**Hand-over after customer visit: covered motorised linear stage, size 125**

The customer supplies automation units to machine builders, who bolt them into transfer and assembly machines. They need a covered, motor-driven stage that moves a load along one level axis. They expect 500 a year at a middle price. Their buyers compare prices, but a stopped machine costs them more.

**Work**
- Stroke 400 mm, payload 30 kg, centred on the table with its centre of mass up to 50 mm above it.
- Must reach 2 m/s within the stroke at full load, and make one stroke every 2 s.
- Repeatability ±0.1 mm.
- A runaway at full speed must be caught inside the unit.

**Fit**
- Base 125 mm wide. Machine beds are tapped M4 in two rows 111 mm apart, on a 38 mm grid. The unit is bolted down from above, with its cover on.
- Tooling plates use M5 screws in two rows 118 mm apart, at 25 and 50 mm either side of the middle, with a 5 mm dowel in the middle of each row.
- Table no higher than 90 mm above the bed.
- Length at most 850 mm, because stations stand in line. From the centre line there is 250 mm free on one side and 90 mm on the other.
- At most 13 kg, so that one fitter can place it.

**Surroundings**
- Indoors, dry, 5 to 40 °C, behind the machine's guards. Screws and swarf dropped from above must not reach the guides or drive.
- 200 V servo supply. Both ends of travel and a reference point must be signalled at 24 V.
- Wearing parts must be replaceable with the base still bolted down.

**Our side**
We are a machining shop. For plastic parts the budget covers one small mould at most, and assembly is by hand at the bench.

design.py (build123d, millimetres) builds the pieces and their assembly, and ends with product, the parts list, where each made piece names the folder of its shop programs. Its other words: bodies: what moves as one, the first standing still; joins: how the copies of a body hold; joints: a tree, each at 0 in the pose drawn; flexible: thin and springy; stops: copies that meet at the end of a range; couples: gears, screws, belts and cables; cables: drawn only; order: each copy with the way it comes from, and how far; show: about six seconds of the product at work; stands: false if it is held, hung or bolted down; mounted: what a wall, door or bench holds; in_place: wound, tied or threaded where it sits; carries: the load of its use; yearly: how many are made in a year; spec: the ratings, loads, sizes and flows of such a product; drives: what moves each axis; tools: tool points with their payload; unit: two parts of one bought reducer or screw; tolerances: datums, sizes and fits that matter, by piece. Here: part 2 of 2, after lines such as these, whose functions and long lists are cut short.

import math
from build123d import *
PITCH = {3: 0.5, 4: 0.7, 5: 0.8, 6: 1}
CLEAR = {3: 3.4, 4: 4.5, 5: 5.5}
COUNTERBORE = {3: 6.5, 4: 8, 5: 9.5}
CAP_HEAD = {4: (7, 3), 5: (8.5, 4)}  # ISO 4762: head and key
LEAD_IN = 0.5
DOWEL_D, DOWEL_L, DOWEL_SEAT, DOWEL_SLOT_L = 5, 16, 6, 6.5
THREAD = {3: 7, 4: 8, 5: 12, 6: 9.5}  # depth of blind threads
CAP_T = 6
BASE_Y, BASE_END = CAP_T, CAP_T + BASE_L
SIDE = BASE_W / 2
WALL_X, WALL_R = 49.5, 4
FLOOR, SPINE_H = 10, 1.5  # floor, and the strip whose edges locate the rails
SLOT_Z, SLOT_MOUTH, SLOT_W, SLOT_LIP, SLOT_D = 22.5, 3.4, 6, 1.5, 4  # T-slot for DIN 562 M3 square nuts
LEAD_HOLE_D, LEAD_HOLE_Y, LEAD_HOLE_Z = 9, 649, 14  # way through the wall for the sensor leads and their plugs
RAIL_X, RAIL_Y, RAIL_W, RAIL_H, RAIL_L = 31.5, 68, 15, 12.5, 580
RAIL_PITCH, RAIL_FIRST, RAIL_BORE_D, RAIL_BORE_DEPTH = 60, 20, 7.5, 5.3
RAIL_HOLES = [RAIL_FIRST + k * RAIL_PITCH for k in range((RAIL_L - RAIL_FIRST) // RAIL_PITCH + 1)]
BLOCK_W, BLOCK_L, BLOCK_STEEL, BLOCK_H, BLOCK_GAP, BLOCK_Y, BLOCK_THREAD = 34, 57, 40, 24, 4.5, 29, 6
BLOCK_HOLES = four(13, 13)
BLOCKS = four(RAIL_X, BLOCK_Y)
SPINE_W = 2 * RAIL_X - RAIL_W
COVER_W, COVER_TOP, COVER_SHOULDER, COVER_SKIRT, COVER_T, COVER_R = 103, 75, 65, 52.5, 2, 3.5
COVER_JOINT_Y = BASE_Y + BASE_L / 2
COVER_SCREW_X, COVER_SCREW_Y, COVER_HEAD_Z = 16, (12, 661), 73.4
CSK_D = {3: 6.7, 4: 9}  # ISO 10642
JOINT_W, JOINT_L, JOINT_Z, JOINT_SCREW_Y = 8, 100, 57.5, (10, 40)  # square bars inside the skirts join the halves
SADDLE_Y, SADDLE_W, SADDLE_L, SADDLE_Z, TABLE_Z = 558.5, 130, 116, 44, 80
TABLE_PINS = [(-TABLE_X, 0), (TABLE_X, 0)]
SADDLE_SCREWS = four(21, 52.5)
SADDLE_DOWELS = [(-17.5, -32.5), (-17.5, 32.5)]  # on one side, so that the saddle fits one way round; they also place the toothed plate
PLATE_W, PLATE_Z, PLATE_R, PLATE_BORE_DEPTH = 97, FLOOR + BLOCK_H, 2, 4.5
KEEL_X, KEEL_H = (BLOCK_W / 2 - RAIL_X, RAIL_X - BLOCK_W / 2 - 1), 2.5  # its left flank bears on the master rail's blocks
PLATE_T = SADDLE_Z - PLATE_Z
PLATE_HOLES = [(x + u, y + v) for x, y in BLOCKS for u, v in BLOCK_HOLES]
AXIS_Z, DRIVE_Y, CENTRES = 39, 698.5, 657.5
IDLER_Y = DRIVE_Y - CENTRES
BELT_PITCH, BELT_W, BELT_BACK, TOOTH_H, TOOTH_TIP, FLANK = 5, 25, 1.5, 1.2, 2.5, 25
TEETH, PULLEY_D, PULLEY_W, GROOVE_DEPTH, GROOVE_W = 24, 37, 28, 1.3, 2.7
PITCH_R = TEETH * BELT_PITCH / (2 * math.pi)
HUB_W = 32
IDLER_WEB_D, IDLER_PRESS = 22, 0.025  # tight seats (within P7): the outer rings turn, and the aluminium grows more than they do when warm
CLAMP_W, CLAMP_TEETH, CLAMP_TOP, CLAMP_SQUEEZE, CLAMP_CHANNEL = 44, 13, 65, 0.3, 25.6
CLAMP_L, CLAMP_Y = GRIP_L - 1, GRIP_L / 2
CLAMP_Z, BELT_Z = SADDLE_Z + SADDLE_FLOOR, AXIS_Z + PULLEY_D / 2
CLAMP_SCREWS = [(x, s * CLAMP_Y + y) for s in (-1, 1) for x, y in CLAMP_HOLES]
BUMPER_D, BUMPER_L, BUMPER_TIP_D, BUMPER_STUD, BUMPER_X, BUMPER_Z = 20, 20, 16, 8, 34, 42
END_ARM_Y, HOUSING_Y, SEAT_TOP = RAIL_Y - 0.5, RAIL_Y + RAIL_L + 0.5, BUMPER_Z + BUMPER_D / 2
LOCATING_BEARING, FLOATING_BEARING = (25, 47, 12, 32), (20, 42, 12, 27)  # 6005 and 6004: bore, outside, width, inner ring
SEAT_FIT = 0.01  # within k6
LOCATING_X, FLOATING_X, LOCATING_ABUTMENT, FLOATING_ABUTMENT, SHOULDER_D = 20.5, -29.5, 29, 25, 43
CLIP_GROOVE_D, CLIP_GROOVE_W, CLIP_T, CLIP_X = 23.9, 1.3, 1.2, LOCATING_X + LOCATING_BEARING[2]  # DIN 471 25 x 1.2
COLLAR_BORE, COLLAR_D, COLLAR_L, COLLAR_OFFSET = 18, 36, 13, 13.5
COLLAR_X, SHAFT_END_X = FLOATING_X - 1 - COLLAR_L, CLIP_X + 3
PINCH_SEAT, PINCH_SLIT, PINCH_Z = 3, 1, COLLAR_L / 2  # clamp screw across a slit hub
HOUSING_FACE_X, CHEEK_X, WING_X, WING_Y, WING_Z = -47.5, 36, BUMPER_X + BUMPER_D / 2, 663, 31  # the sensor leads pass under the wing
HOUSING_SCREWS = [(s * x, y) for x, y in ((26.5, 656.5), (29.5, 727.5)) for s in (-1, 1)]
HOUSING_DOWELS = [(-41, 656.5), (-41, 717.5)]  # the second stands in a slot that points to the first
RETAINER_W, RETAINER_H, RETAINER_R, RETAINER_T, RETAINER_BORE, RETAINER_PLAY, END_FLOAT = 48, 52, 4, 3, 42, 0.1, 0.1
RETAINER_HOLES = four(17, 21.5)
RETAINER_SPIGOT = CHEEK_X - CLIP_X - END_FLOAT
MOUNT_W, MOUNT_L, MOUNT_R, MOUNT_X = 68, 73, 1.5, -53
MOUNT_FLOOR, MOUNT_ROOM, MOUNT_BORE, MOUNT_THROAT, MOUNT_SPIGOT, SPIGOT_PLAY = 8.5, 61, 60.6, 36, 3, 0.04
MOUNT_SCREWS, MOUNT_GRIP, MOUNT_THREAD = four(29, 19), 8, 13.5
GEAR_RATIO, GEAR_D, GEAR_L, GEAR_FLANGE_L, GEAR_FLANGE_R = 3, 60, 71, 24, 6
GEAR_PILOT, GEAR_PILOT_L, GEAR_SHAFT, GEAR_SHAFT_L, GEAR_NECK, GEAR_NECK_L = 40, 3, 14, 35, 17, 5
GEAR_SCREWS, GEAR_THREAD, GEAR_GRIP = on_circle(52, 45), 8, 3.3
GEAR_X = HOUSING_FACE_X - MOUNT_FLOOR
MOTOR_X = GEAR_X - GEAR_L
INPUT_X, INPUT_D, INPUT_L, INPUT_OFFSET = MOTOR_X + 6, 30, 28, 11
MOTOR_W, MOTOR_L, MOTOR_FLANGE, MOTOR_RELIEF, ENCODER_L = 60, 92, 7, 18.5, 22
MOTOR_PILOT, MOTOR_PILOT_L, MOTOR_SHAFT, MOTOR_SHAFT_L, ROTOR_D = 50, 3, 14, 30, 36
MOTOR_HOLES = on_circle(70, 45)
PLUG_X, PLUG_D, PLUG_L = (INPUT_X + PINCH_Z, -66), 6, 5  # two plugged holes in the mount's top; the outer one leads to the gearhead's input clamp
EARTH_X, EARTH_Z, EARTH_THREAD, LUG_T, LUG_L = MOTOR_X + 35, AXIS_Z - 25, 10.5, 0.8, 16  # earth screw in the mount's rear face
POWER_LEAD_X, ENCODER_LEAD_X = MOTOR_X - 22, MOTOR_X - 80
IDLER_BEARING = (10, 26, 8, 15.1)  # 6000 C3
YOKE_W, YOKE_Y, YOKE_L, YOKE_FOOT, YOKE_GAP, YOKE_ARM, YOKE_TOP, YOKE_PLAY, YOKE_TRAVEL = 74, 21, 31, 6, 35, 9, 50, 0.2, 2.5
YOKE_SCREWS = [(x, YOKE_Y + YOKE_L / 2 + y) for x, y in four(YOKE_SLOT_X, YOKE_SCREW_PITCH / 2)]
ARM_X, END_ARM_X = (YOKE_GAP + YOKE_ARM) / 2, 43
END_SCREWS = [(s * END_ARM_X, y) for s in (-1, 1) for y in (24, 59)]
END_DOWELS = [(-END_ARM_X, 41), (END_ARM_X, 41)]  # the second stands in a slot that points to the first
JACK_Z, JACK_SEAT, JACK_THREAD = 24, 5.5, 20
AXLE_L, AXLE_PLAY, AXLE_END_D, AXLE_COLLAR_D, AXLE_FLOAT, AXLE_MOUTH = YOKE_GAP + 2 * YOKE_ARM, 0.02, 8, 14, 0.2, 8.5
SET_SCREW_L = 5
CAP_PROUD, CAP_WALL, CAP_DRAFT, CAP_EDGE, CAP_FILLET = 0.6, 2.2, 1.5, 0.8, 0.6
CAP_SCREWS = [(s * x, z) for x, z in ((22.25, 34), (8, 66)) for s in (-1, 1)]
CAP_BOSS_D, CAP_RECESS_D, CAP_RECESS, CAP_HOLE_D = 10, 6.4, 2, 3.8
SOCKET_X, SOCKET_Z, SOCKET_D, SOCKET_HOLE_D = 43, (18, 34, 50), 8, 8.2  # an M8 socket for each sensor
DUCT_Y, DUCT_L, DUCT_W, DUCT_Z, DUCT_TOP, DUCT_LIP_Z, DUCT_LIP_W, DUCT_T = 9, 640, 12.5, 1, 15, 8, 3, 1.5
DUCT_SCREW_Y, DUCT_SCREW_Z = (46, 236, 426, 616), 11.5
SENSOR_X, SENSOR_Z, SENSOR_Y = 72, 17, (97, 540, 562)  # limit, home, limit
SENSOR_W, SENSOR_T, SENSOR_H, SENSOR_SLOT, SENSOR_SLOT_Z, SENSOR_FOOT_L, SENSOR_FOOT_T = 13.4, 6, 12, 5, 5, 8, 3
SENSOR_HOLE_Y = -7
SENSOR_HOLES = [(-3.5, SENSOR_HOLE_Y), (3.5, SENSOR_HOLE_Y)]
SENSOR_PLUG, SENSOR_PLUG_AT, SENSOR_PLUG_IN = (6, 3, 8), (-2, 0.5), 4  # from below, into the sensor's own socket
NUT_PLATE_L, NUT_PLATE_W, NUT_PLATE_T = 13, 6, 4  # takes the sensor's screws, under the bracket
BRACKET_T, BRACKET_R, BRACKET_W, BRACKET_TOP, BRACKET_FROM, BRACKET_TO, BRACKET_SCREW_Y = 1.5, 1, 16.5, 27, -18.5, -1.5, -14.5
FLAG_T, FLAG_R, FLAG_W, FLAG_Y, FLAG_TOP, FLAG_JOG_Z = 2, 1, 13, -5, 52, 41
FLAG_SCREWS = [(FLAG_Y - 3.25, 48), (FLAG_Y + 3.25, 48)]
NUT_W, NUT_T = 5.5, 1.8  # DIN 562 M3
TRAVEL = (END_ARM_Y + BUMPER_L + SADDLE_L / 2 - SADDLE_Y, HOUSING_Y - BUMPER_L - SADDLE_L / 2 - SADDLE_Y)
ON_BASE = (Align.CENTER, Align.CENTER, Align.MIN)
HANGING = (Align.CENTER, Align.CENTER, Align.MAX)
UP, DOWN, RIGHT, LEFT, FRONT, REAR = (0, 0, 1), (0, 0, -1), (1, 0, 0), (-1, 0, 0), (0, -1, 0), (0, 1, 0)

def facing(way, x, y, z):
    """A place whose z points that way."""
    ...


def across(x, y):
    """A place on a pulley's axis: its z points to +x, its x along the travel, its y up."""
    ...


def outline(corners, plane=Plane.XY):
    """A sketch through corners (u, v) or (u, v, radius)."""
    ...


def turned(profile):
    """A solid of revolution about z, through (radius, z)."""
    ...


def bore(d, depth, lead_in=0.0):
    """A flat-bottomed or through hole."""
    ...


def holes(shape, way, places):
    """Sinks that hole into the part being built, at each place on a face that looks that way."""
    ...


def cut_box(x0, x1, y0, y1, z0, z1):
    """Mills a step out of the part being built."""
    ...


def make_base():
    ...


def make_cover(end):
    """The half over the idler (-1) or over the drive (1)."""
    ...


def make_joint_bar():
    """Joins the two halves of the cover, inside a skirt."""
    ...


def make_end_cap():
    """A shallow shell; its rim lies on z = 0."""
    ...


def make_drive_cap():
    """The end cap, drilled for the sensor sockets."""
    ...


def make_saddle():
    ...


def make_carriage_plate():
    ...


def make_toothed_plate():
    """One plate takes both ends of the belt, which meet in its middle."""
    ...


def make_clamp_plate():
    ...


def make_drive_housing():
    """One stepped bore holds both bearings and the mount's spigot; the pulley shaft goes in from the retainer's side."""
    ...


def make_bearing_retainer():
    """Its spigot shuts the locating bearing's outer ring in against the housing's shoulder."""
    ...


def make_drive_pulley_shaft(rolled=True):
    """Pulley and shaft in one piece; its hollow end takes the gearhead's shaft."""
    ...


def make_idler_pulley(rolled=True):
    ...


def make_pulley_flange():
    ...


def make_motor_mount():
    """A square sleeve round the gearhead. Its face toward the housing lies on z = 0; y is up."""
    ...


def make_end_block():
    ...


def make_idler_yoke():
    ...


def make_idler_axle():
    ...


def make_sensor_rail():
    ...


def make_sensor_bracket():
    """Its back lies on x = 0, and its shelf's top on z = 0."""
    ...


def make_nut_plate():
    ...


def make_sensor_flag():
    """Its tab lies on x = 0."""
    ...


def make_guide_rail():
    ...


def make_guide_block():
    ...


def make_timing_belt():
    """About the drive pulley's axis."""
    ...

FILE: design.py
def make_servo_motor():
    """Its flange lies on z = 0; y is up, and its leads leave toward +x."""
    half, relief = MOTOR_W / 2, MOTOR_RELIEF
    quarter = [(half, relief, 1.5), (relief, relief + 0.01, 5), (relief, half, 1.5)]
    turns = [lambda u, v: (u, v), lambda u, v: (-v, u), lambda u, v: (-u, -v), lambda u, v: (v, -u)]
    body = outline([(*turn(u, v), radius) for turn in turns for u, v, radius in quarter])
    with BuildPart() as motor:
        extrude(body, MOTOR_L, dir=DOWN)
        chamfer(motor.faces().sort_by(Axis.Z)[0].edges(), 1)
        with BuildSketch(Plane.XY.offset(ENCODER_L - MOTOR_L)):  # seam of the encoder's cover
            Rectangle(2 * MOTOR_W, 2 * MOTOR_W)
            Rectangle(MOTOR_W - 1, MOTOR_W - 1, mode=Mode.SUBTRACT)
        extrude(amount=0.6, mode=Mode.SUBTRACT)
        with BuildSketch():
            RectangleRounded(MOTOR_W, MOTOR_W, 3)
        extrude(amount=-MOTOR_FLANGE)
        Cylinder(MOTOR_PILOT / 2, MOTOR_PILOT_L, align=ON_BASE)
        with Locations(*[(half, -10, x - MOTOR_X) for x in (POWER_LEAD_X, ENCODER_LEAD_X)]):  # lead outlets
            Box(6, 14, 14, align=(Align.MIN, Align.CENTER, Align.CENTER))
        holes(bore(CLEAR[5], MOTOR_FLANGE), UP, [(x, y, 0) for x, y in MOTOR_HOLES])
        add(turned(rotor_profile(0.04, MOTOR_PILOT_L)), mode=Mode.SUBTRACT)
    return motor.part


def rotor_profile(gap, tip):
    """Shaft, magnets and encoder stub."""
    shaft, magnets = MOTOR_SHAFT / 2 + gap, ROTOR_D / 2 + 10 * gap
    return [(0, tip), (shaft, tip), (shaft, gap - 14), (magnets, gap - 14), (magnets, -58 - gap), (4 + gap, -58 - gap), (4 + gap, -80 - gap), (0, -80 - gap)]


def make_servo_rotor():
    with BuildPart() as rotor:
        add(turned(rotor_profile(0, MOTOR_SHAFT_L)))
        chamfer(rotor.faces().sort_by(Axis.Z)[-1].edges(), LEAD_IN)
    return rotor.part


def cut_pinch(d, offset, length):
    """Slits a hub that stands on z = 0, for a screw that comes from +y."""
    head, clear, far = CAP_HEAD[d][0] / 2 + 0.15, d / 2 + 0.1, COLLAR_D
    cut_box(0, far, -PINCH_SLIT / 2, PINCH_SLIT / 2, 0, length)
    holes(turned([(0, far), (head, far), (head, 0), (clear, 0), (clear, -PINCH_SEAT), (d / 2, -PINCH_SEAT), (d / 2, -far), (0, -far)]), REAR, [(offset, PINCH_SEAT, PINCH_Z)])


def make_gearhead_case():
    """Its output face lies on z = 0."""
    r, pilot, neck, hub, room = GEAR_D / 2, (GEAR_PILOT - SPIGOT_PLAY / 2) / 2, GEAR_NECK / 2 + 0.04, INPUT_D / 2 + 0.04, INPUT_D / 2 + 2.5
    with BuildPart() as case:
        add(turned([(0, GEAR_PILOT_L), (pilot - LEAD_IN, GEAR_PILOT_L), (pilot, GEAR_PILOT_L - LEAD_IN), (pilot, 0), (r - 1, 0), (r, -1), (r, GEAR_FLANGE_L - GEAR_L), (0, GEAR_FLANGE_L - GEAR_L)]))
        with BuildSketch(Plane.XY.offset(-GEAR_L)):
            RectangleRounded(MOTOR_W, MOTOR_W, GEAR_FLANGE_R)
        extrude(amount=GEAR_FLANGE_L)
        add(turned([(0, GEAR_PILOT_L), (neck, GEAR_PILOT_L), (neck, -14), (room, -14), (room, -37), (hub, -37), (hub, -46), (room, -46), (room, -GEAR_L), (0, -GEAR_L)]), mode=Mode.SUBTRACT)
        holes(bore(MOTOR_PILOT + 0.02, MOTOR_PILOT_L + 0.5, LEAD_IN), DOWN, [(0, 0, -GEAR_L)])
        holes(bore(5, GEAR_THREAD), UP, [(x, y, 0) for x, y in GEAR_SCREWS])
        holes(bore(5, THREAD[5]), DOWN, [(x, y, -GEAR_L) for x, y in MOTOR_HOLES])
        holes(bore(COUNTERBORE[4], r), REAR, [(INPUT_OFFSET, r, INPUT_X + PINCH_Z - GEAR_X)])
    return case.part


def make_gearhead_output():
    """Shaft and planet carrier."""
    r, neck, tip = GEAR_SHAFT / 2, GEAR_NECK / 2, GEAR_SHAFT_L
    return turned([(0, tip), (r - LEAD_IN, tip), (r, tip - LEAD_IN), (r, GEAR_NECK_L), (neck, GEAR_NECK_L), (neck, -14.04), (16, -14.04), (16, -33), (6.1, -33), (6.1, -24), (0, -24)])


def make_gearhead_input():
    """Clamp hub and sun."""
    r = INPUT_D / 2
    with BuildPart() as hub:
        add(turned([(MOTOR_SHAFT / 2 + LEAD_IN, 0), (r, 0), (r, INPUT_L), (6, INPUT_L), (6, INPUT_L + 10), (0, INPUT_L + 10), (0, INPUT_L - 3), (MOTOR_SHAFT / 2, INPUT_L - 3), (MOTOR_SHAFT / 2, LEAD_IN)]))
        cut_pinch(4, INPUT_OFFSET, INPUT_L - 10)
    return hub.part


def make_clamp_collar():
    with BuildPart() as collar:
        Cylinder(COLLAR_D / 2, COLLAR_L, align=ON_BASE)
        holes(bore(COLLAR_BORE, COLLAR_L), UP, [(0, 0, COLLAR_L)])
        cut_pinch(5, COLLAR_OFFSET, COLLAR_L)
    return collar.part


def make_circlip():
    r = CLIP_GROOVE_D / 2
    with BuildPart() as clip:
        with BuildSketch():
            with Locations((-0.6, 0)):
                Circle(r + 2.4)
            with Locations((r + 2, 0)):
                RectangleRounded(4.4, 11, 2)
            Circle(r, mode=Mode.SUBTRACT)
            Rectangle(2 * r, 2, align=(Align.MIN, Align.CENTER), mode=Mode.SUBTRACT)
            with Locations((r + 2, -3.2), (r + 2, 3.2)):
                Circle(1, mode=Mode.SUBTRACT)
        extrude(amount=CLIP_T)
    return clip.part


def make_inner_ring(size):
    d, _, width, shoulder = size
    return turned([(d / 2, 0), (shoulder / 2, 0), (shoulder / 2, width), (d / 2, width)])


def make_outer_ring(size):
    """With the balls and seals."""
    d, outside, width, shoulder = size
    r, inner, land = outside / 2, shoulder / 2 + 0.05, (outside + d - shoulder) / 2
    return turned([(inner, 0.3), (land, 0.3), (land, 0), (r - 0.3, 0), (r, 0.3), (r, width - 0.3), (r - 0.3, width), (land, width), (land, width - 0.3), (inner, width - 0.3)])


def make_bumper():
    r = BUMPER_D / 2
    return turned([(0, BUMPER_L), (BUMPER_TIP_D / 2, BUMPER_L), (r, BUMPER_L - 4), (r, 0), (3, 0), (3, -BUMPER_STUD), (0, -BUMPER_STUD)])


def make_sensor_plug():
    """Keyed by a cut corner; it stands in its sensor's coordinates."""
    (w, t, length), (x, y) = SENSOR_PLUG, SENSOR_PLUG_AT
    corners = [(-w / 2, -t / 2), (w / 2, -t / 2), (w / 2, t / 2 - 1), (w / 2 - 1, t / 2), (-w / 2, t / 2)]
    with BuildPart() as plug:
        extrude(outline(corners, Plane((x, y, SENSOR_PLUG_IN))), length, dir=DOWN)
    return plug.part


def make_photo_sensor():
    with BuildPart() as sensor:
        Box(SENSOR_W, SENSOR_T, SENSOR_H, align=ON_BASE)
        with Locations((0, -SENSOR_T / 2, 0)):
            Box(SENSOR_W, SENSOR_FOOT_L, SENSOR_FOOT_T, align=(Align.CENTER, Align.MAX, Align.MIN))
        cut_box(-SENSOR_SLOT / 2, SENSOR_SLOT / 2, -SENSOR_T, SENSOR_T, SENSOR_SLOT_Z, SENSOR_H)
        add(make_sensor_plug(), mode=Mode.SUBTRACT)
        holes(bore(3.2, SENSOR_FOOT_T), DOWN, [(x, y, 0) for x, y in SENSOR_HOLES])
    return sensor.part


def make_lead_grommet():
    """Its head lies on z = 0, and its barb behind the wall."""
    r, hole, wall = LEAD_HOLE_D / 2, LEAD_HOLE_D / 2 - 2, SIDE - WALL_X
    return turned([(hole + 0.5, 1), (r + 1, 1), (r + 1, 0), (r, 0), (r, -wall), (r + 0.4, -wall), (r - 0.3, -wall - 1), (hole + 0.5, -wall - 1), (hole, -wall), (hole, 0)])


def make_sensor_socket():
    """M8, front mounting; its flange lies on z = 0."""
    with BuildPart() as socket:
        add(turned([(0, -10), (SOCKET_D / 2, -10), (SOCKET_D / 2, 0), (5.5, 0), (5.5, 2.5), (SOCKET_D / 2, 2.5), (SOCKET_D / 2, 9), (3, 9), (3, 3), (0, 3)]))
        with Locations((0, 2.8, 3)):  # key
            Box(1.2, 1.2, 6, align=ON_BASE)
        with Locations((0, 0, 3)), PolarLocations(1.6, 3, start_angle=30):
            Cylinder(0.3, 4.5, align=ON_BASE)
    return socket.part


def make_connector(width, height, rows):
    """A latching lead connector with keyed chambers; its lead leaves at y = 0."""
    with BuildPart() as plug:
        Box(width, 24, height, align=(Align.CENTER, Align.MIN, Align.MIN))
        with Locations((0, 17, height)):
            Box(3.5, 10, 2, align=ON_BASE)
        with Locations(facing(REAR, 0, 24, height / 2)), GridLocations(4.2, 4.2, rows, rows):
            Box(3.2, 3.2, 9, align=HANGING, mode=Mode.SUBTRACT)
    return plug.part


def make_earth_lug():
    """A ring terminal on z = 0; its barrel points along x."""
    with BuildPart() as lug:
        with BuildSketch():
            Circle(4)
            Rectangle(LUG_L - 6, 3.6, align=(Align.MIN, Align.CENTER))
            Circle(2.15, mode=Mode.SUBTRACT)
        extrude(amount=LUG_T)
        with Locations(facing(RIGHT, LUG_L - 8, 0, 2.2)):
            Cylinder(2.1, 8, align=ON_BASE)
    return lug.part


def cut_hex_socket(across_flats, top, depth):
    with BuildSketch(Plane.XY.offset(top)) as socket:
        RegularPolygon(across_flats / 2, 6, major_radius=False)
    extrude(socket.sketch, depth, dir=DOWN, mode=Mode.SUBTRACT)


def shank(d, length):
    return [(0, -length), (0.39 * d, -length), (d / 2, 0.11 * d - length)]


def make_cap_screw(d, length):
    head, key = CAP_HEAD[d]
    with BuildPart() as screw:
        add(turned([*shank(d, length), (d / 2, 0), (head / 2, 0), (head / 2, 0.9 * d), (0.45 * head, d), (0, d)]))
        cut_hex_socket(key, d, 0.55 * d)
    return screw.part


def make_button_screw(d, length):
    head, key = {3: (5.7, 2), 4: (7.6, 2.5)}[d]
    with BuildPart() as screw:
        add(turned([*shank(d, length), (d / 2, 0), (head / 2, 0), (head / 2, 0.08 * d), (0.38 * head, 0.38 * d, 0.5 * d), (0.23 * head, 0.55 * d), (0, 0.55 * d)]))
        cut_hex_socket(key, 0.55 * d, 0.33 * d)
    return screw.part


def make_countersunk_screw(d, length):
    with BuildPart() as screw:
        add(turned([*shank(d, length), (d / 2, (d - CSK_D[d]) / 2), (CSK_D[d] / 2, 0), (0, 0)]))
        cut_hex_socket({3: 2, 4: 2.5}[d], 0, 0.45 * d)
    return screw.part


def make_set_screw(d, length):
    with BuildPart() as screw:
        add(turned([*shank(d, length), (d / 2, 0), (0, 0)]))
        cut_hex_socket(d / 2, 0, 2)
    return screw.part


def make_nut(d, across_flats, height, sides=6):
    with BuildPart() as nut:
        with BuildSketch():
            RegularPolygon(across_flats / 2, sides, major_radius=False, rotation=45 if sides == 4 else 0)
            Circle(d / 2, mode=Mode.SUBTRACT)
        extrude(amount=height)
    return nut.part


def make_washer():
    return turned([(2.65, 0), (5, 0), (5, 1), (2.65, 1)])


def make_dowel():
    r = DOWEL_D / 2
    return turned([(0, 0), (r - 0.5, 0), (r, 0.5), (r, DOWEL_L - 0.5), (r - 0.5, DOWEL_L), (0, DOWEL_L)])


# ---------------------------------------------------------------- assembly

SIDES = (-1, 1)
FLIP = Rot(0, 180, 0)
COLLAR, INPUT_HUB = across(COLLAR_X, DRIVE_Y), across(INPUT_X, DRIVE_Y)
HALF_TOOTH = Rot(0, 0, 180 / TEETH)
FRONT_CAP = Plane((0, BASE_Y, 0), x_dir=RIGHT, z_dir=FRONT).location
REAR_CAP = Plane((0, BASE_END, 0), x_dir=LEFT, z_dir=REAR).location
EARTH = Plane((EARTH_X, DRIVE_Y + MOUNT_W / 2, EARTH_Z), x_dir=LEFT, z_dir=REAR).location
CONNECTOR_Y = DRIVE_Y + 64  # the motor's plugs lie behind it
POWER_CONNECTOR, ENCODER_CONNECTOR = (POWER_LEAD_X + 28, CONNECTOR_Y, 0), (ENCODER_LEAD_X + 28, CONNECTOR_Y, 0)

if __name__ == "__main__":
    m5x10, m5x12, m5x16, m5x20, jack_screw, m5x50 = (make_cap_screw(5, length) for length in (10, 12, 16, 20, 25, 50))
    m3x5, m3x6, m3x8, cap_screw = (make_button_screw(3, length) for length in (5, 6, 8, 10))
    m4x16, m4x10, retainer_screw, clamp_screw = make_cap_screw(4, 16), make_cap_screw(4, 10), make_button_screw(4, 10), make_button_screw(4, 20)
    joint_bar, joint_screw = make_joint_bar(), make_countersunk_screw(3, 8)
    cover_screw, set_screw, plug_screw = make_countersunk_screw(4, 10), make_set_screw(4, SET_SCREW_L), make_set_screw(PLUG_D, PLUG_L)
    rail, block, bumper, dowel, washer = make_guide_rail(), make_guide_block(), make_bumper(), make_dowel(), make_washer()
    flange, clamp_plate, bracket, sensor, sensor_plug = make_pulley_flange(), make_clamp_plate(), make_sensor_bracket(), make_photo_sensor(), make_sensor_plug()
    slot_nut, nut_plate, socket, socket_nut = make_nut(3, NUT_W, NUT_T, 4), make_nut_plate(), make_sensor_socket(), make_nut(SOCKET_D, 11, 2.5)
    idler_inner, idler_outer = make_inner_ring(IDLER_BEARING), make_outer_ring(IDLER_BEARING)
    idler_bearings = [across(x, IDLER_Y) for x in (-HUB_W / 2, HUB_W / 2 - IDLER_BEARING[2])]

    assembly = Compound(children=[
        Location() * make_base(),  # Base-1
        Location() * make_cover(-1),  # Idler cover-1
        Location() * make_cover(1),  # Drive cover-1
        *[Pos(s * (COVER_W / 2 - COVER_T - JOINT_W / 2), COVER_JOINT_Y, JOINT_Z) * joint_bar for s in SIDES],  # Joint bar
        *[facing(way, s * COVER_W / 2, COVER_JOINT_Y + end * y, JOINT_Z) * joint_screw for end in SIDES for s, way in zip(SIDES, (LEFT, RIGHT)) for y in JOINT_SCREW_Y],  # Joint screw
        *[Pos(s * COVER_SCREW_X, y, COVER_HEAD_Z) * cover_screw for y in COVER_SCREW_Y for s in SIDES],  # Cover screw
        FRONT_CAP * make_end_cap(),  # End cap-1
        REAR_CAP * make_drive_cap(),  # Drive cap-1
        *[cap * Pos(x, z, CAP_T - CAP_RECESS) * cap_screw for cap in (FRONT_CAP, REAR_CAP) for x, z in CAP_SCREWS],  # Cap screw
        *[Pos(s * RAIL_X, RAIL_Y, FLOOR) * rail for s in SIDES],  # Guide rail
        *[Pos(s * RAIL_X, RAIL_Y + y, FLOOR + RAIL_H - RAIL_BORE_DEPTH) * m4x16 for s in SIDES for y in RAIL_HOLES],  # Rail screw
        *[Pos(x, SADDLE_Y + y, FLOOR) * Rot(0, 0, 180 * (y < 0)) * block for x, y in BLOCKS],  # Guide block
        Pos(0, SADDLE_Y, PLATE_Z) * make_carriage_plate(),  # Carriage plate-1
        *[Pos(x, SADDLE_Y + y, SADDLE_Z - PLATE_BORE_DEPTH) * m4x10 for x, y in PLATE_HOLES],  # Block screw
        Pos(0, SADDLE_Y, 0) * make_saddle(),  # Saddle-1
        *[Pos(x, SADDLE_Y + y, SADDLE_Z - DOWEL_SEAT) * dowel for x, y in SADDLE_DOWELS],  # Saddle dowel
        *[Pos(x, SADDLE_Y + y, CLAMP_Z) * m5x16 for x, y in SADDLE_SCREWS],  # Saddle screw
        Pos(0, SADDLE_Y, CLAMP_Z) * make_toothed_plate(),  # Toothed plate-1
        *[Pos(0, SADDLE_Y + s * CLAMP_Y, BELT_Z) * clamp_plate for s in SIDES],  # Belt clamp
        *[Pos(x, SADDLE_Y + y, CLAMP_TOP) * clamp_screw for x, y in CLAMP_SCREWS],  # Clamp screw
        across(-BELT_W / 2, DRIVE_Y) * make_timing_belt(),  # Timing belt-1
        Pos(0, DRIVE_Y, 0) * make_drive_housing(),  # Drive housing-1
        *[Pos(x, y, FLOOR - DOWEL_SEAT) * dowel for x, y in HOUSING_DOWELS + END_DOWELS],  # Base dowel
        *[Pos(x, y, SEAT_TOP) * m5x50 for x, y in HOUSING_SCREWS + END_SCREWS],  # Base screw
        across(0, DRIVE_Y) * HALF_TOOTH * make_drive_pulley_shaft(),  # Drive pulley shaft-1
        *[across(0, y) * turn * Pos(0, 0, PULLEY_W / 2) * flange for y in (DRIVE_Y, IDLER_Y) for turn in (FLIP, Location())],  # Pulley flange
        across(LOCATING_X, DRIVE_Y) * make_inner_ring(LOCATING_BEARING),  # Locating bearing inner ring-1
        across(LOCATING_X, DRIVE_Y) * make_outer_ring(LOCATING_BEARING),  # Locating bearing outer ring-1
        across(FLOATING_X, DRIVE_Y) * make_inner_ring(FLOATING_BEARING),  # Floating bearing inner ring-1
        across(FLOATING_X, DRIVE_Y) * make_outer_ring(FLOATING_BEARING),  # Floating bearing outer ring-1
        across(CLIP_X, DRIVE_Y) * make_circlip(),  # Circlip-1
        across(CHEEK_X, DRIVE_Y) * make_bearing_retainer(),  # Bearing retainer-1
        *[across(CHEEK_X + RETAINER_T, DRIVE_Y) * Pos(u, v) * retainer_screw for u, v in RETAINER_HOLES],  # Retainer screw
        COLLAR * make_clamp_collar(),  # Clamp collar-1
        COLLAR * facing(REAR, COLLAR_OFFSET, PINCH_SEAT, PINCH_Z) * m5x12,  # Collar screw, thread lock-1
        INPUT_HUB * facing(REAR, INPUT_OFFSET, PINCH_SEAT, PINCH_Z) * m4x10,  # Hub screw, thread lock-1
        across(HOUSING_FACE_X, DRIVE_Y) * make_motor_mount(),  # Motor mount-1
        *[across(HOUSING_FACE_X + MOUNT_GRIP, DRIVE_Y) * Pos(u, v) * m5x20 for u, v in MOUNT_SCREWS],  # Mount screw
        *[Pos(x, DRIVE_Y + INPUT_OFFSET, AXIS_Z + MOUNT_W / 2) * plug_screw for x in PLUG_X],  # Plug screw, thread lock
        across(GEAR_X, DRIVE_Y) * make_gearhead_case(),  # Gearhead case-1
        across(GEAR_X, DRIVE_Y) * make_gearhead_output(),  # Gearhead output-1
        INPUT_HUB * make_gearhead_input(),  # Gearhead input-1
        *[across(GEAR_X + GEAR_GRIP, DRIVE_Y) * Pos(u, v) * m5x10 for u, v in GEAR_SCREWS],  # Gearhead screw
        across(MOTOR_X, DRIVE_Y) * make_servo_motor(),  # Servo motor-1
        across(MOTOR_X, DRIVE_Y) * make_servo_rotor(),  # Servo rotor-1
        *[across(MOTOR_X - MOTOR_FLANGE, DRIVE_Y) * Pos(u, v) * FLIP * m5x16 for u, v in MOTOR_HOLES],  # Motor screw
        Location(POWER_CONNECTOR, (0, 0, -90)) * make_connector(10, 10, 2),  # Power plug-1
        Location(ENCODER_CONNECTOR, (0, 0, -90)) * make_connector(14, 14, 3),  # Encoder plug-1
        EARTH * make_earth_lug(),  # Earth lug-1
        EARTH * Pos(0, 0, LUG_T) * m4x10,  # Earth screw-1
        Pos(0, BASE_Y, 0) * make_end_block(),  # End block-1
        Pos(0, YOKE_Y, 0) * make_idler_yoke(),  # Idler yoke-1
        *[Pos(x, y, FLOOR + YOKE_FOOT) * washer for x, y in YOKE_SCREWS],  # Yoke washer
        *[Pos(x, y, FLOOR + YOKE_FOOT + 1) * m5x16 for x, y in YOKE_SCREWS],  # Yoke screw
        *[facing(FRONT, s * ARM_X, BASE_Y + JACK_SEAT, JACK_Z) * jack_screw for s in SIDES],  # Jack screw
        across(0, IDLER_Y) * make_idler_axle(),  # Idler axle-1
        *[Pos(s * ARM_X, IDLER_Y, AXIS_Z + (AXLE_END_D - AXLE_PLAY) / 2 + SET_SCREW_L) * set_screw for s in SIDES],  # Axle set screw, thread lock
        across(0, IDLER_Y) * make_idler_pulley(),  # Idler pulley-1
        *[place * idler_inner for place in idler_bearings],  # Idler bearing inner ring
        *[place * idler_outer for place in idler_bearings],  # Idler bearing outer ring
        *[facing(REAR, s * BUMPER_X, END_ARM_Y, BUMPER_Z) * bumper for s in SIDES],  # Bumper
        *[facing(FRONT, s * BUMPER_X, HOUSING_Y, BUMPER_Z) * bumper for s in SIDES],  # Bumper
        Pos(SIDE, DUCT_Y, 0) * make_sensor_rail(),  # Sensor rail-1
        facing(RIGHT, SIDE, LEAD_HOLE_Y, LEAD_HOLE_Z) * make_lead_grommet(),  # Lead grommet-1
        *[facing(RIGHT, SIDE + DUCT_T, y, DUCT_SCREW_Z) * m3x6 for y in DUCT_SCREW_Y],  # Sensor rail screw
        *[Pos(SIDE, y, SENSOR_Z) * bracket for y in SENSOR_Y],  # Sensor bracket
        *[facing(LEFT, SIDE - SLOT_LIP, y + BRACKET_SCREW_Y, SLOT_Z) * slot_nut for y in SENSOR_Y],  # Slot nut
        *[facing(RIGHT, SIDE + BRACKET_T, y + BRACKET_SCREW_Y, SLOT_Z) * m3x5 for y in SENSOR_Y],  # Bracket screw
        *[Pos(SENSOR_X, y, SENSOR_Z) * sensor for y in SENSOR_Y],  # Photo sensor
        *[Pos(SENSOR_X, y, SENSOR_Z) * sensor_plug for y in SENSOR_Y],  # Sensor plug
        *[Pos(SENSOR_X, y + SENSOR_HOLE_Y, SENSOR_Z - BRACKET_T - NUT_PLATE_T / 2) * nut_plate for y in SENSOR_Y],  # Nut plate
        *[Pos(SENSOR_X + u, y + v, SENSOR_Z + SENSOR_FOOT_T) * m3x8 for y in SENSOR_Y for u, v in SENSOR_HOLES],  # Sensor screw
        Pos(SADDLE_W / 2, SADDLE_Y, 0) * make_sensor_flag(),  # Sensor flag-1
        *[facing(RIGHT, SADDLE_W / 2 + FLAG_T, SADDLE_Y + y, z) * m3x6 for y, z in FLAG_SCREWS],  # Flag screw, thread lock
        *[facing(REAR, SOCKET_X, BASE_END + CAP_T, z) * socket for z in SOCKET_Z],  # Sensor socket
        *[facing(FRONT, SOCKET_X, BASE_END + CAP_T - CAP_WALL, z) * socket_nut for z in SOCKET_Z],  # Socket nut
    ])


def copies(name, first, last=None):
    """Copies 1 to first of a piece, or first to last."""
    return [f"{name}-{k}" for k in (range(first, last + 1) if last else range(1, first + 1))]


def made(name, material, finish, **more):
    return {name: {"folder": name.lower().replace(" ", "_"), "material": material, "finish": finish, **more}}


def thread(d, start, end, male=False, pitch=None):
    return {"male": male, "d": d, "pitch": pitch or PITCH[d], "from": list(start), "to": list(end)}


def put(names, way=UP, travel=90):
    return {"put": [names] if isinstance(names, str) else names, "from": list(way), "travel": travel}


def slid(names, *moves):
    return {"put": [names] if isinstance(names, str) else names, "path": [list(move) for move in moves]}


def bearing(which, k=1):
    return [f"{which} bearing inner ring-{k}", f"{which} bearing outer ring-{k}"]


def reamed(places, z, position=0.02):
    return [{"at": [x, y, z], "size": "H7", "position": position} for x, y in places]


def pinch_thread(d, offset):
    return [thread(d, (offset, -PINCH_SLIT / 2, PINCH_Z), (offset, -11, PINCH_Z))]


def sensor_lead(k, x, z, dy, dz):
    """From the sensor's plug along the rail at (x, z), through the wall, and to its own socket in a loop that lets the cap come off."""
    y, wall_y, wall_z, inside = SENSOR_Y[k] + SENSOR_PLUG_AT[1], LEAD_HOLE_Y + dy, LEAD_HOLE_Z + dz, SOCKET_X + 2.3 + 2 * dy
    way = [((SENSOR_X + SENSOR_PLUG_AT[0], y, SENSOR_Z + SENSOR_PLUG_IN - SENSOR_PLUG[2]), DOWN), ((x, y + 9, z), REAR), ((x, LEAD_HOLE_Y - 60, z), REAR),
           ((x, LEAD_HOLE_Y - 34, wall_z - 1), REAR), ((SIDE + 12 + dy, LEAD_HOLE_Y - 12, wall_z), REAR), ((SIDE, wall_y, wall_z), LEFT), ((WALL_X + 1, wall_y, wall_z), LEFT),
           ((SOCKET_X - 3 + dy, LEAD_HOLE_Y + 11, wall_z), REAR), ((inside, DRIVE_Y - 26, 29), UP), ((inside, DRIVE_Y - 26, 46), UP), ((inside, DRIVE_Y - 16, 56), REAR),
           ((inside, DRIVE_Y - 6, 46), DOWN), ((inside, DRIVE_Y - 6, 25), DOWN), ((inside, DRIVE_Y + 4, 15), REAR), ((SOCKET_X, BASE_END + CAP_T - 10, SOCKET_Z[k]), REAR)]
    return {"d": 2.2, "finish": "grey rubber", "through": [["frame", list(p), list(d)] for p, d in way]}


def motor_lead(d, x, plug, height):
    return {"d": d, "finish": "black rubber", "through": [["frame", [x, DRIVE_Y + MOTOR_W / 2 + 6, AXIS_Z - 10], list(REAR)], ["frame", [plug[0], plug[1], height], list(RIGHT)]]}


EXTRUDED, BILLET, SHEET = "aluminium 6063-T6", "aluminium 6061-T6", "steel DC01"
MOTOR = "AC servo motor 60 mm, 400 W, 200 V, 1.27 N m rated, 3.8 N m peak, 3000 rpm, rotor 0.56 kg cm2, with 17-bit encoder"
GEARHEAD = "planetary gearbox size 60 (PLE60), 3:1, 28 N m rated, 10 arcmin, 14 mm clamp input, 14 mm plain output shaft"
STROKE, PAYLOAD = 400, 30
BELT_TENSION = 550  # N in each run, set by the jack screws: more than the peak thrust, so that no run goes slack
RATED_TORQUE, PEAK_TORQUE, MOTOR_RPM, EFFICIENCY = 1.27, 3.8, 3000, 0.9
FEED = TEETH * BELT_PITCH  # mm of travel for each turn of the drive pulley
THRUST = 1000 * GEAR_RATIO * EFFICIENCY / PITCH_R  # N at the carriage for each N m of the motor

product = {
    "name": "Belt-driven linear stage, single-axis module 125",
    "yearly": 500,
    "pieces": {
        **made("Base", EXTRUDED, "aluminium"), **made("Idler cover", EXTRUDED, "aluminium"), **made("Drive cover", EXTRUDED, "aluminium"), **made("Saddle", EXTRUDED, "aluminium"),
        **made("Sensor rail", EXTRUDED, "aluminium"), **made("Toothed plate", BILLET, "aluminium"),
        **made("Carriage plate", BILLET, "aluminium"), **made("Belt clamp", BILLET, "aluminium"),
        **made("Drive housing", BILLET, "aluminium"), **made("Motor mount", BILLET, "aluminium"), **made("Bearing retainer", BILLET, "aluminium"),
        **made("End block", BILLET, "aluminium"), **made("Idler yoke", BILLET, "aluminium"),
        **made("Drive pulley shaft", "steel C45", "blackened steel", set=True), **made("Idler pulley", BILLET, "aluminium", set=True),
        **made("Idler axle", "steel C45", "blackened steel"), **made("Nut plate", "mild steel S235", "zinc steel"), **made("Joint bar", "mild steel S235", "zinc steel"),
        **made("Pulley flange", SHEET, "zinc steel"), **made("Sensor bracket", SHEET, "zinc steel"), **made("Sensor flag", SHEET, "zinc steel"),
        **made("End cap", "ABS", "#2b2b2d plastic"), **made("Drive cap", "ABS", "#2b2b2d plastic"),
        "Guide rail": {"bought": "profile rail size 15 (EGR15U), 580 long", "material": "steel", "finish": "steel", "grams": 720},
        "Guide block": {"bought": "profile rail block size 15 (EGH15CA), light preload", "material": "steel", "finish": "steel", "grams": 150,
                        "threads": [thread(4, (x, y, BLOCK_H), (x, y, BLOCK_H - BLOCK_THREAD)) for x, y in BLOCK_HOLES]},
        "Timing belt": {"bought": "open-ended timing belt AT5, 25 wide, polyurethane with steel cords, 287 teeth", "material": "TPU", "finish": "#d8d4c4 rubber", "grams": 120},
        "Servo motor": {"bought": MOTOR, "material": "aluminium", "finish": "#3a3a3c paint", "grams": 850},
        "Servo rotor": {"bought": MOTOR, "material": "steel", "finish": "steel", "grams": 300},
        "Gearhead case": {"bought": GEARHEAD, "material": "steel", "finish": "steel", "grams": 650,
                          "threads": [*(thread(5, (x, y, 0), (x, y, -GEAR_THREAD)) for x, y in GEAR_SCREWS), *(thread(5, (x, y, -GEAR_L), (x, y, THREAD[5] - GEAR_L)) for x, y in MOTOR_HOLES)]},
        "Gearhead output": {"bought": GEARHEAD, "material": "steel", "finish": "steel", "grams": 160},
        "Gearhead input": {"bought": GEARHEAD, "material": "steel", "finish": "steel", "grams": 90, "threads": pinch_thread(4, INPUT_OFFSET)},
        "Clamp collar": {"bought": "slit clamp collar 18 x 36 x 13, M5", "material": "steel", "finish": "blackened steel", "grams": 68, "threads": pinch_thread(5, COLLAR_OFFSET)},
        # All four bearings are sealed (2RS), and the idler's have C3 play, some of which their tight seats take up
        "Locating bearing inner ring": {"bought": "BEARING 6005"}, "Locating bearing outer ring": {"bought": "BEARING 6005"},
        "Floating bearing inner ring": {"bought": "BEARING 6004"}, "Floating bearing outer ring": {"bought": "BEARING 6004"},
        "Idler bearing inner ring": {"bought": "BEARING 6000"}, "Idler bearing outer ring": {"bought": "BEARING 6000"},
        "Circlip": {"bought": "circlip DIN 471 25 x 1.2", "material": "spring steel", "finish": "blackened steel", "grams": 1.9, "flexible": True},
        "Bumper": {"bought": "urethane bumper 20 x 20, 90 Shore A, on a steel disc with M6 stud", "material": "rubber", "finish": "black rubber", "grams": 13,
                   "threads": [thread(6, (0, 0, 0), (0, 0, -BUMPER_STUD), male=True)]},
        "Photo sensor": {"bought": "slotted photo sensor, 5 mm slot, 24 V 15 mA, NPN, with 3-pin socket", "material": "PBT-GF30", "finish": "black plastic", "grams": 3},
        "Sensor plug": {"bought": "crimp plug, 3 pins at 1.5 mm, keyed, 50 V 1 A", "material": "PA6", "finish": "black plastic", "grams": 0.2},
        "Sensor socket": {"bought": "M8 panel socket, 3 pins, keyed, 30 V 3 A, with potted lead", "material": "brass", "finish": "nickel", "grams": 10,
                          "threads": [thread(SOCKET_D, (0, 0, 0), (0, 0, -10), male=True, pitch=0.5)]},
        "Lead grommet": {"bought": "split sleeve grommet, bore 5, for a 9 mm hole in a 13 mm wall", "material": "rubber", "finish": "black rubber", "grams": 0.8},
        "Socket nut": {"bought": "panel nut M8 x 0.5", "material": "brass", "finish": "nickel", "grams": 1, "threads": [thread(SOCKET_D, (0, 0, 0), (0, 0, 2.5), pitch=0.5)]},
        "Power plug": {"bought": "motor power connector, 4 pins (U, V, W, earth), keyed, 250 V 9 A", "material": "PA6", "finish": "white plastic", "grams": 4},
        "Encoder plug": {"bought": "encoder connector, 9 pins, keyed", "material": "PA6", "finish": "white plastic", "grams": 6},
        "Earth lug": {"bought": "ring terminal M4 for 0.75 mm2", "material": "copper", "finish": "tin", "grams": 1},
        "Slot nut": {"bought": "square nut DIN 562 M3", "material": "steel", "finish": "zinc steel", "grams": 0.3, "threads": [thread(3, (0, 0, 0), (0, 0, NUT_T))]},
        **{name: {"bought": "ISO4762 M5x16"} for name in ("Saddle screw", "Yoke screw")}, "Motor screw": {"bought": "ISO4762 M5x16", "finish": "zinc steel"},
        **{name: {"bought": "ISO4762 M4x10"} for name in ("Block screw", "Earth screw", "Hub screw, thread lock")},
        **{name: {"bought": "ISO7380 M3x6", "finish": "stainless steel"} for name in ("Sensor rail screw", "Flag screw, thread lock")},
        "Bracket screw": {"bought": "ISO7380 M3x5", "finish": "stainless steel"}, "Sensor screw": {"bought": "ISO7380 M3x8", "finish": "stainless steel"},
        "Plug screw, thread lock": {"bought": "ISO4026 M6x5", "finish": "stainless steel"}, "Axle set screw, thread lock": {"bought": "ISO4026 M4x5", "finish": "stainless steel"},
        **{name: {"bought": "ISO2338 5x16"} for name in ("Saddle dowel", "Base dowel")},
        "Rail screw": {"bought": "ISO4762 M4x16"}, "Gearhead screw": {"bought": "ISO4762 M5x10"}, "Collar screw, thread lock": {"bought": "ISO4762 M5x12"},
        "Base screw": {"bought": "ISO4762 M5x50"}, "Mount screw": {"bought": "ISO4762 M5x20"}, "Retainer screw": {"bought": "ISO7380 M4x10"},
        "Jack screw": {"bought": "ISO4762 M5x25"}, "Yoke washer": {"bought": "ISO7089 M5"},
        "Clamp screw": {"bought": "ISO7380 M4x20"}, "Cover screw": {"bought": "ISO10642 M4x10", "finish": "stainless steel"},
        "Joint screw": {"bought": "ISO10642 M3x8", "finish": "stainless steel"},
        "Cap screw": {"bought": "ISO7380 M3x10", "finish": "blackened steel"},
    },
    "bodies": {
        "frame": ["Base-1"],
        "carriage": ["Saddle-1", "Carriage plate-1", "Sensor flag-1", *copies("Guide block", 4), *copies("Block screw", 16), *copies("Saddle dowel", 2), *copies("Saddle screw", 4),
                     "Toothed plate-1", *copies("Belt clamp", 2), *copies("Clamp screw", 8), *copies("Flag screw, thread lock", 2)],
        "drive pulley": ["Drive pulley shaft-1", *copies("Pulley flange", 2), "Locating bearing inner ring-1", "Floating bearing inner ring-1", "Circlip-1",
                         "Clamp collar-1", "Collar screw, thread lock-1", "Gearhead output-1"],
        "idler": ["Idler pulley-1", *copies("Pulley flange", 3, 4), *copies("Idler bearing outer ring", 2)],
        "rotor": ["Servo rotor-1", "Gearhead input-1", "Hub screw, thread lock-1"],
    },
    "joins": [
        *[[f, "Drive pulley shaft-1", "stake"] for f in copies("Pulley flange", 2)], *[[f, "Idler pulley-1", "stake"] for f in copies("Pulley flange", 3, 4)],
        *[[f"{which} bearing inner ring-1", "Drive pulley shaft-1", "press"] for which in ("Locating", "Floating")], ["Circlip-1", "Drive pulley shaft-1", "clamp"],
        *[[ring, "Idler pulley-1", "press"] for ring in copies("Idler bearing outer ring", 2)],
        *[[pin, "Carriage plate-1", "press"] for pin in copies("Saddle dowel", 2)], *[[pin, "Base-1", "press"] for pin in copies("Base dowel", 4)],
        ["Clamp collar-1", "Drive pulley shaft-1", "clamp"], ["Drive pulley shaft-1", "Gearhead output-1", "clamp"], ["Gearhead input-1", "Servo rotor-1", "clamp"],
        *[[f"Sensor plug-{k}", f"Photo sensor-{k}", "press"] for k in (1, 2, 3)],  # a push fit in the sensor's socket
    ],
    # The idler yoke slides 2.5 either way while the belt is tensioned, and the sensors slide along their slot; both are then screwed fast, and count as frame
    "joints": [
        {"name": "travel", "type": "slide", "on": "frame", "moves": "carriage", "at": [0, SADDLE_Y, FLOOR + RAIL_H], "axis": list(REAR), "range": list(TRAVEL)},
        {"name": "drive pulley", "type": "hinge", "on": "frame", "moves": "drive pulley", "at": [0, DRIVE_Y, AXIS_Z], "axis": list(LEFT)},
        {"name": "idler", "type": "hinge", "on": "frame", "moves": "idler", "at": [0, IDLER_Y, AXIS_Z], "axis": list(LEFT)},
        {"name": "rotor", "type": "hinge", "on": "frame", "moves": "rotor", "at": [MOTOR_X, DRIVE_Y, AXIS_Z], "axis": list(LEFT)},
    ],
    # The controller's own limits brake the carriage within the stroke; the limit sensors stop it at homing and jogging speeds, and the bumpers take a runaway
    "stops": [{"joint": "travel", "at": TRAVEL[0], "between": ["Carriage plate-1", "Bumper-1"]}, {"joint": "travel", "at": TRAVEL[1], "between": ["Carriage plate-1", "Bumper-3"]}],

    "couples": [
        {"follows": "drive pulley", "drive": "travel", "ratio": 360 / FEED, "between": ["Drive pulley shaft-1", "Toothed plate-1"], "belt": "Timing belt-1"},
        {"follows": "idler", "drive": "drive pulley", "ratio": 1, "between": ["Idler pulley-1", "Drive pulley shaft-1"], "belt": "Timing belt-1"},
        {"follows": "rotor", "drive": "drive pulley", "ratio": GEAR_RATIO, "between": ["Gearhead input-1", "Gearhead output-1"], "unit": True},
    ],
    "drives": [{"joint": "travel", "by": ["Servo motor-1", "Servo rotor-1"], "rated": round(RATED_TORQUE * THRUST), "peak": round(PEAK_TORQUE * THRUST),
                "speed": MOTOR_RPM / 60 * FEED / GEAR_RATIO, "brake": False}],
    "tools": [{"on": "Saddle-1", "at": [0, SADDLE_Y, TABLE_Z], "payload_kg": PAYLOAD}],
    # Supply rails, all from the servo drive and controller in their own cabinet:
    #   motor    200 V three-phase, 2.8 A rated, 8.5 A peak: U, V, W and earth by the power lead and its 9 A plug
    #            the cabinet's breaker guards the supply, and the drive's overload trip the winding; the earth also has a screw of its own on the mount
    #   encoder  5 V, 0.15 A, and serial data: by the encoder lead and its plug to the drive's encoder input
    #   sensors  24 V, 45 mA, fused in the cabinet: two limits (normally closed) and home, each by its own plug, 3-core lead and M8 socket to an input of the drive
    #   stop     category 1: the stop button's safety relay has the drive brake at peak torque (0.12 s and 120 mm from full speed, 63 J into its braking resistor),
    #            and opens both safe-torque-off inputs 0.2 s later; on a trip or loss of power the drive's dynamic brake shorts the windings; the level axis needs no holding brake
    "cables": [
        motor_lead(5, POWER_LEAD_X, POWER_CONNECTOR, 5), motor_lead(5, ENCODER_LEAD_X, ENCODER_CONNECTOR, 7),
        {"d": 2.4, "finish": "green and yellow plastic", "through": [["frame", [EARTH_X - LUG_L, DRIVE_Y + MOUNT_W / 2 + 2.2, EARTH_Z], list(LEFT)],
                                                                     ["frame", [POWER_CONNECTOR[0] - 10, CONNECTOR_Y - 16, 10], [0, 1, -0.4]],
                                                                     ["frame", [POWER_CONNECTOR[0], CONNECTOR_Y - 3.7, 3], list(RIGHT)]]},
        sensor_lead(0, SIDE + 5.2, DUCT_Z + 2.7, -1.15, -0.7), sensor_lead(1, SIDE + 7.6, DUCT_Z + 2.7, 1.15, -0.7), sensor_lead(2, SIDE + 6.4, DUCT_Z + 4.8, 0, 1.3),
    ],
    # Motor and gearhead are clamped together on the bench. The collar is tightened before the mount's screws, so that the gearhead centres on the pulley shaft,
    # and the yoke's screws only once the belt is taut. The drive unit lifts out again from above, with the base left on its machine.
    # The motor's plugs come on its leads, and the pulleys' lips are rolled as soon as their flanges are on
    "order": [
        put("Base-1"), put(copies("Guide rail", 2)), put(copies("Rail screw", 20)),
        put(copies("Guide block", 2), REAR, 250), put(copies("Guide block", 3, 4), REAR, 200), put(copies("Base dowel", 4)),
        put("Carriage plate-1"), put(copies("Block screw", 16)), put(copies("Saddle dowel", 2)), put("Saddle-1"), put(copies("Saddle screw", 4)),
        slid("Toothed plate-1", (0, 0, 6), (0, -130, 0), (0, 0, 40)),
        {"group": "pulley shaft", "steps": [put("Drive pulley shaft-1"), put("Pulley flange-1", LEFT, 40), put("Pulley flange-2", RIGHT, 30),
                                            put(bearing("Floating"), LEFT, 40), put(bearing("Locating"), RIGHT, 20), put("Circlip-1", RIGHT, 20),
                                            put("Clamp collar-1", LEFT, 20), put("Collar screw, thread lock-1", UP, 30)]},
        {"group": "gearmotor", "steps": [put(["Gearhead case-1", "Gearhead output-1", "Gearhead input-1"]), put("Hub screw, thread lock-1"),
                                         put(["Servo motor-1", "Servo rotor-1"], LEFT, 40), put(copies("Motor screw", 4), LEFT, 110)]},
        {"group": "mount", "steps": [put("Motor mount-1"), put("@gearmotor", LEFT, 115), put(copies("Gearhead screw", 4), RIGHT, 30), put(copies("Plug screw, thread lock", 2), UP, 20),
                                     put("Earth lug-1", REAR, 20), put("Earth screw-1", REAR, 20)]},
        {"group": "drive unit", "steps": [put("Drive housing-1"), put("@pulley shaft", RIGHT), put("Bearing retainer-1", RIGHT, 30), put(copies("Retainer screw", 4), RIGHT, 30),
                                          put("@mount", LEFT, 40), put(copies("Mount screw", 4), RIGHT, 110), put(copies("Bumper", 3, 4), FRONT, 20)]},
        put("@drive unit"), put(copies("Base screw", 4)), put(["Power plug-1", "Encoder plug-1"], REAR, 30),
        {"group": "end block", "steps": [put("End block-1"), put(copies("Bumper", 2), REAR, 20)]},
        put("@end block"), put(copies("Base screw", 5, 8)),
        {"group": "idler pulley", "steps": [put("Idler pulley-1"), put("Pulley flange-3", LEFT, 20), put("Pulley flange-4", RIGHT, 20),
                                            put(bearing("Idler", 1), LEFT, 20), put("Idler axle-1", RIGHT, 50), put(bearing("Idler", 2), RIGHT, 30)]},
        {"group": "idler", "steps": [put("Idler yoke-1"), put("@idler pulley", FRONT, 50), put(copies("Axle set screw, thread lock", 2))]},
        put("@idler"), put(copies("Jack screw", 2), FRONT, 40), put(copies("Yoke washer", 4)), put(copies("Yoke screw", 4)),
        {"put": ["Timing belt-1"], "in_place": "threaded"},
        *[slid(f"Belt clamp-{k}", (0, 0, 3), (0, s * 15, 0), (0, 0, 40)) for k, s in zip((1, 2), SIDES)], put(copies("Clamp screw", 8)),
        {"group": "drive cap", "steps": [put("Drive cap-1"), put(copies("Sensor socket", 3), REAR, 20), put(copies("Socket nut", 3), FRONT, 20)]},
        put("@drive cap", REAR, 30), put(copies("Cap screw", 5, 8), REAR, 30),
        put("Slot nut-3", FRONT, 560), put("Slot nut-2", FRONT, 540), put("Slot nut-1", FRONT, 100),
        put("Lead grommet-1", RIGHT, 30), put("Sensor rail-1", RIGHT, 30), put(copies("Sensor rail screw", 4), RIGHT, 30),
        *[{"group": f"sensor {k}", "steps": [put(f"Nut plate-{k}"), put(f"Sensor bracket-{k}"), put(f"Photo sensor-{k}"), put(copies("Sensor screw", 2 * k - 1, 2 * k)),
                                             put(f"Sensor plug-{k}", DOWN, 20)]} for k in (1, 2, 3)],
        *[put(f"@sensor {k}", RIGHT, 30) for k in (1, 2, 3)], put(copies("Bracket screw", 3), RIGHT, 30),
        put("Sensor flag-1", UP, 70), put(copies("Flag screw, thread lock", 2), RIGHT, 30),
        slid("Drive cover-1", (0, -250, 0), (0, 0, 60)), put(copies("Cover screw", 3, 4), UP, 30),
        *[slid(f"Joint bar-{k}", (0, -60, 0), (0, 0, 60)) for k in (1, 2)], put(copies("Joint screw", 5, 6), LEFT, 30), put(copies("Joint screw", 7, 8), RIGHT, 30),
        put("Idler cover-1"), put(copies("Cover screw", 2), UP, 30), put(copies("Joint screw", 2), LEFT, 30), put(copies("Joint screw", 3, 4), RIGHT, 30), put("End cap-1", FRONT, 30), put(copies("Cap screw", 4), FRONT, 30),
    ],
    "show": [{"move": {"travel": -share * STROKE}, "seconds": seconds} for share, seconds in ((1, 1.8), (0.75, 1), (0.5, 1), (0.25, 1), (0, 1.2))],
    "carries": [{"on": ["Saddle-1"], "newtons": round(PAYLOAD * 9.81)}],
    "tolerances": {
        "Base": {"general": "ISO 2768-mK", "datums": [[RAIL_X, RAIL_Y + 50, 0], [-SPINE_W / 2, RAIL_Y + 50, FLOOR + SPINE_H / 2], [0, BASE_Y, FLOOR - 3]],
                 # The two rail seats are one face; the second rail's distance is taken up in the clearance of its blocks' screws
                 "features": [{"at": [-RAIL_X, RAIL_Y + 50, FLOOR], "place": 0.045}, {"at": [SPINE_W / 2, RAIL_Y + 50, FLOOR + SPINE_H / 2], "place": 0.05},
                              *reamed(HOUSING_DOWELS + END_DOWELS, FLOOR - 3, 0.08)]},  # each pulley's axis is then square within 0.1 degrees
        "Drive housing": {"general": "ISO 2768-mK", "datums": [[-35, 0, FLOOR], [CHEEK_X, 30, AXIS_Z], [-35, BASE_END - DRIVE_Y, FLOOR + 4]],
                          "features": [*({"at": [x + 4, size[1] / 2, AXIS_Z], "size": "H7", "position": 0.02, "ra": 0.8} for x, size in ((LOCATING_X, LOCATING_BEARING), (FLOATING_X, FLOATING_BEARING))),
                                       {"at": [LOCATING_X, SHOULDER_D / 2 + 1, AXIS_Z], "place": 0.03}, *reamed([(x, y - DRIVE_Y) for x, y in HOUSING_DOWELS[:1]], FLOOR + 4)]},
        "Bearing retainer": {"general": "ISO 2768-mK", "datums": [[0, RETAINER_H / 2 - 1, 0]], "features": [{"at": [RETAINER_BORE / 2 + 1, 0, -RETAINER_SPIGOT], "place": 0.03}]},
        "Motor mount": {"general": "ISO 2768-mK", "datums": [[MOUNT_W / 2 - 4, 0, 0], [(FLOATING_BEARING[1] - SPIGOT_PLAY) / 2, 0, 1]],
                        "features": [{"at": [GEAR_PILOT / 2, 0, 2 - MOUNT_FLOOR], "size": "H7", "position": 0.03}]},
        "End block": {"general": "ISO 2768-mK", "features": reamed([(x, y - BASE_Y) for x, y in END_DOWELS[:1]], FLOOR + 4)},
        "Carriage plate": {"general": "ISO 2768-mK", "datums": [[-RAIL_X, 0, 0], [KEEL_X[0], 0, -1]], "features": reamed(SADDLE_DOWELS, PLATE_T - 3)},
        "Saddle": {"general": "ISO 2768-mK", "features": reamed(SADDLE_DOWELS, SADDLE_Z + 3) + reamed(TABLE_PINS, TABLE_Z - 3)},
        "Drive pulley shaft": {"general": "ISO 2768-mK", "datums": [[0, LOCATING_ABUTMENT / 2 - 1, LOCATING_X], [0, (LOCATING_BEARING[0] + SEAT_FIT) / 2, LOCATING_X + 4]],  # both seats ground to k6
                               "features": [*({"at": [0, (size[0] + SEAT_FIT) / 2, z + 4], "size": [-0.008, 0.005], "ra": 0.8} for z, size in ((LOCATING_X, LOCATING_BEARING), (FLOATING_X, FLOATING_BEARING))),
                                            {"at": [0, GEAR_SHAFT / 2, COLLAR_X + COLLAR_L + 4], "size": "H7", "position": 0.02}]},
        "Idler pulley": {"general": "ISO 2768-mK",
                         "features": [{"at": [0, (IDLER_BEARING[1] - IDLER_PRESS) / 2, s * (HUB_W / 2 - 4)], "size": [-0.01, 0.005], "ra": 0.8} for s in SIDES]},
    },
    "stands": False,
    "mounted": ["Base-1"],
    "spec": {"grams": 12250, "volts": 200, "watts": 400,
             "loads": [{"on": copy, "newtons": round(2 * BELT_TENSION + PEAK_TORQUE * THRUST), "way": list(way)} for copy, way in (("Idler pulley-1", REAR), ("Drive pulley shaft-1", FRONT))]},
}
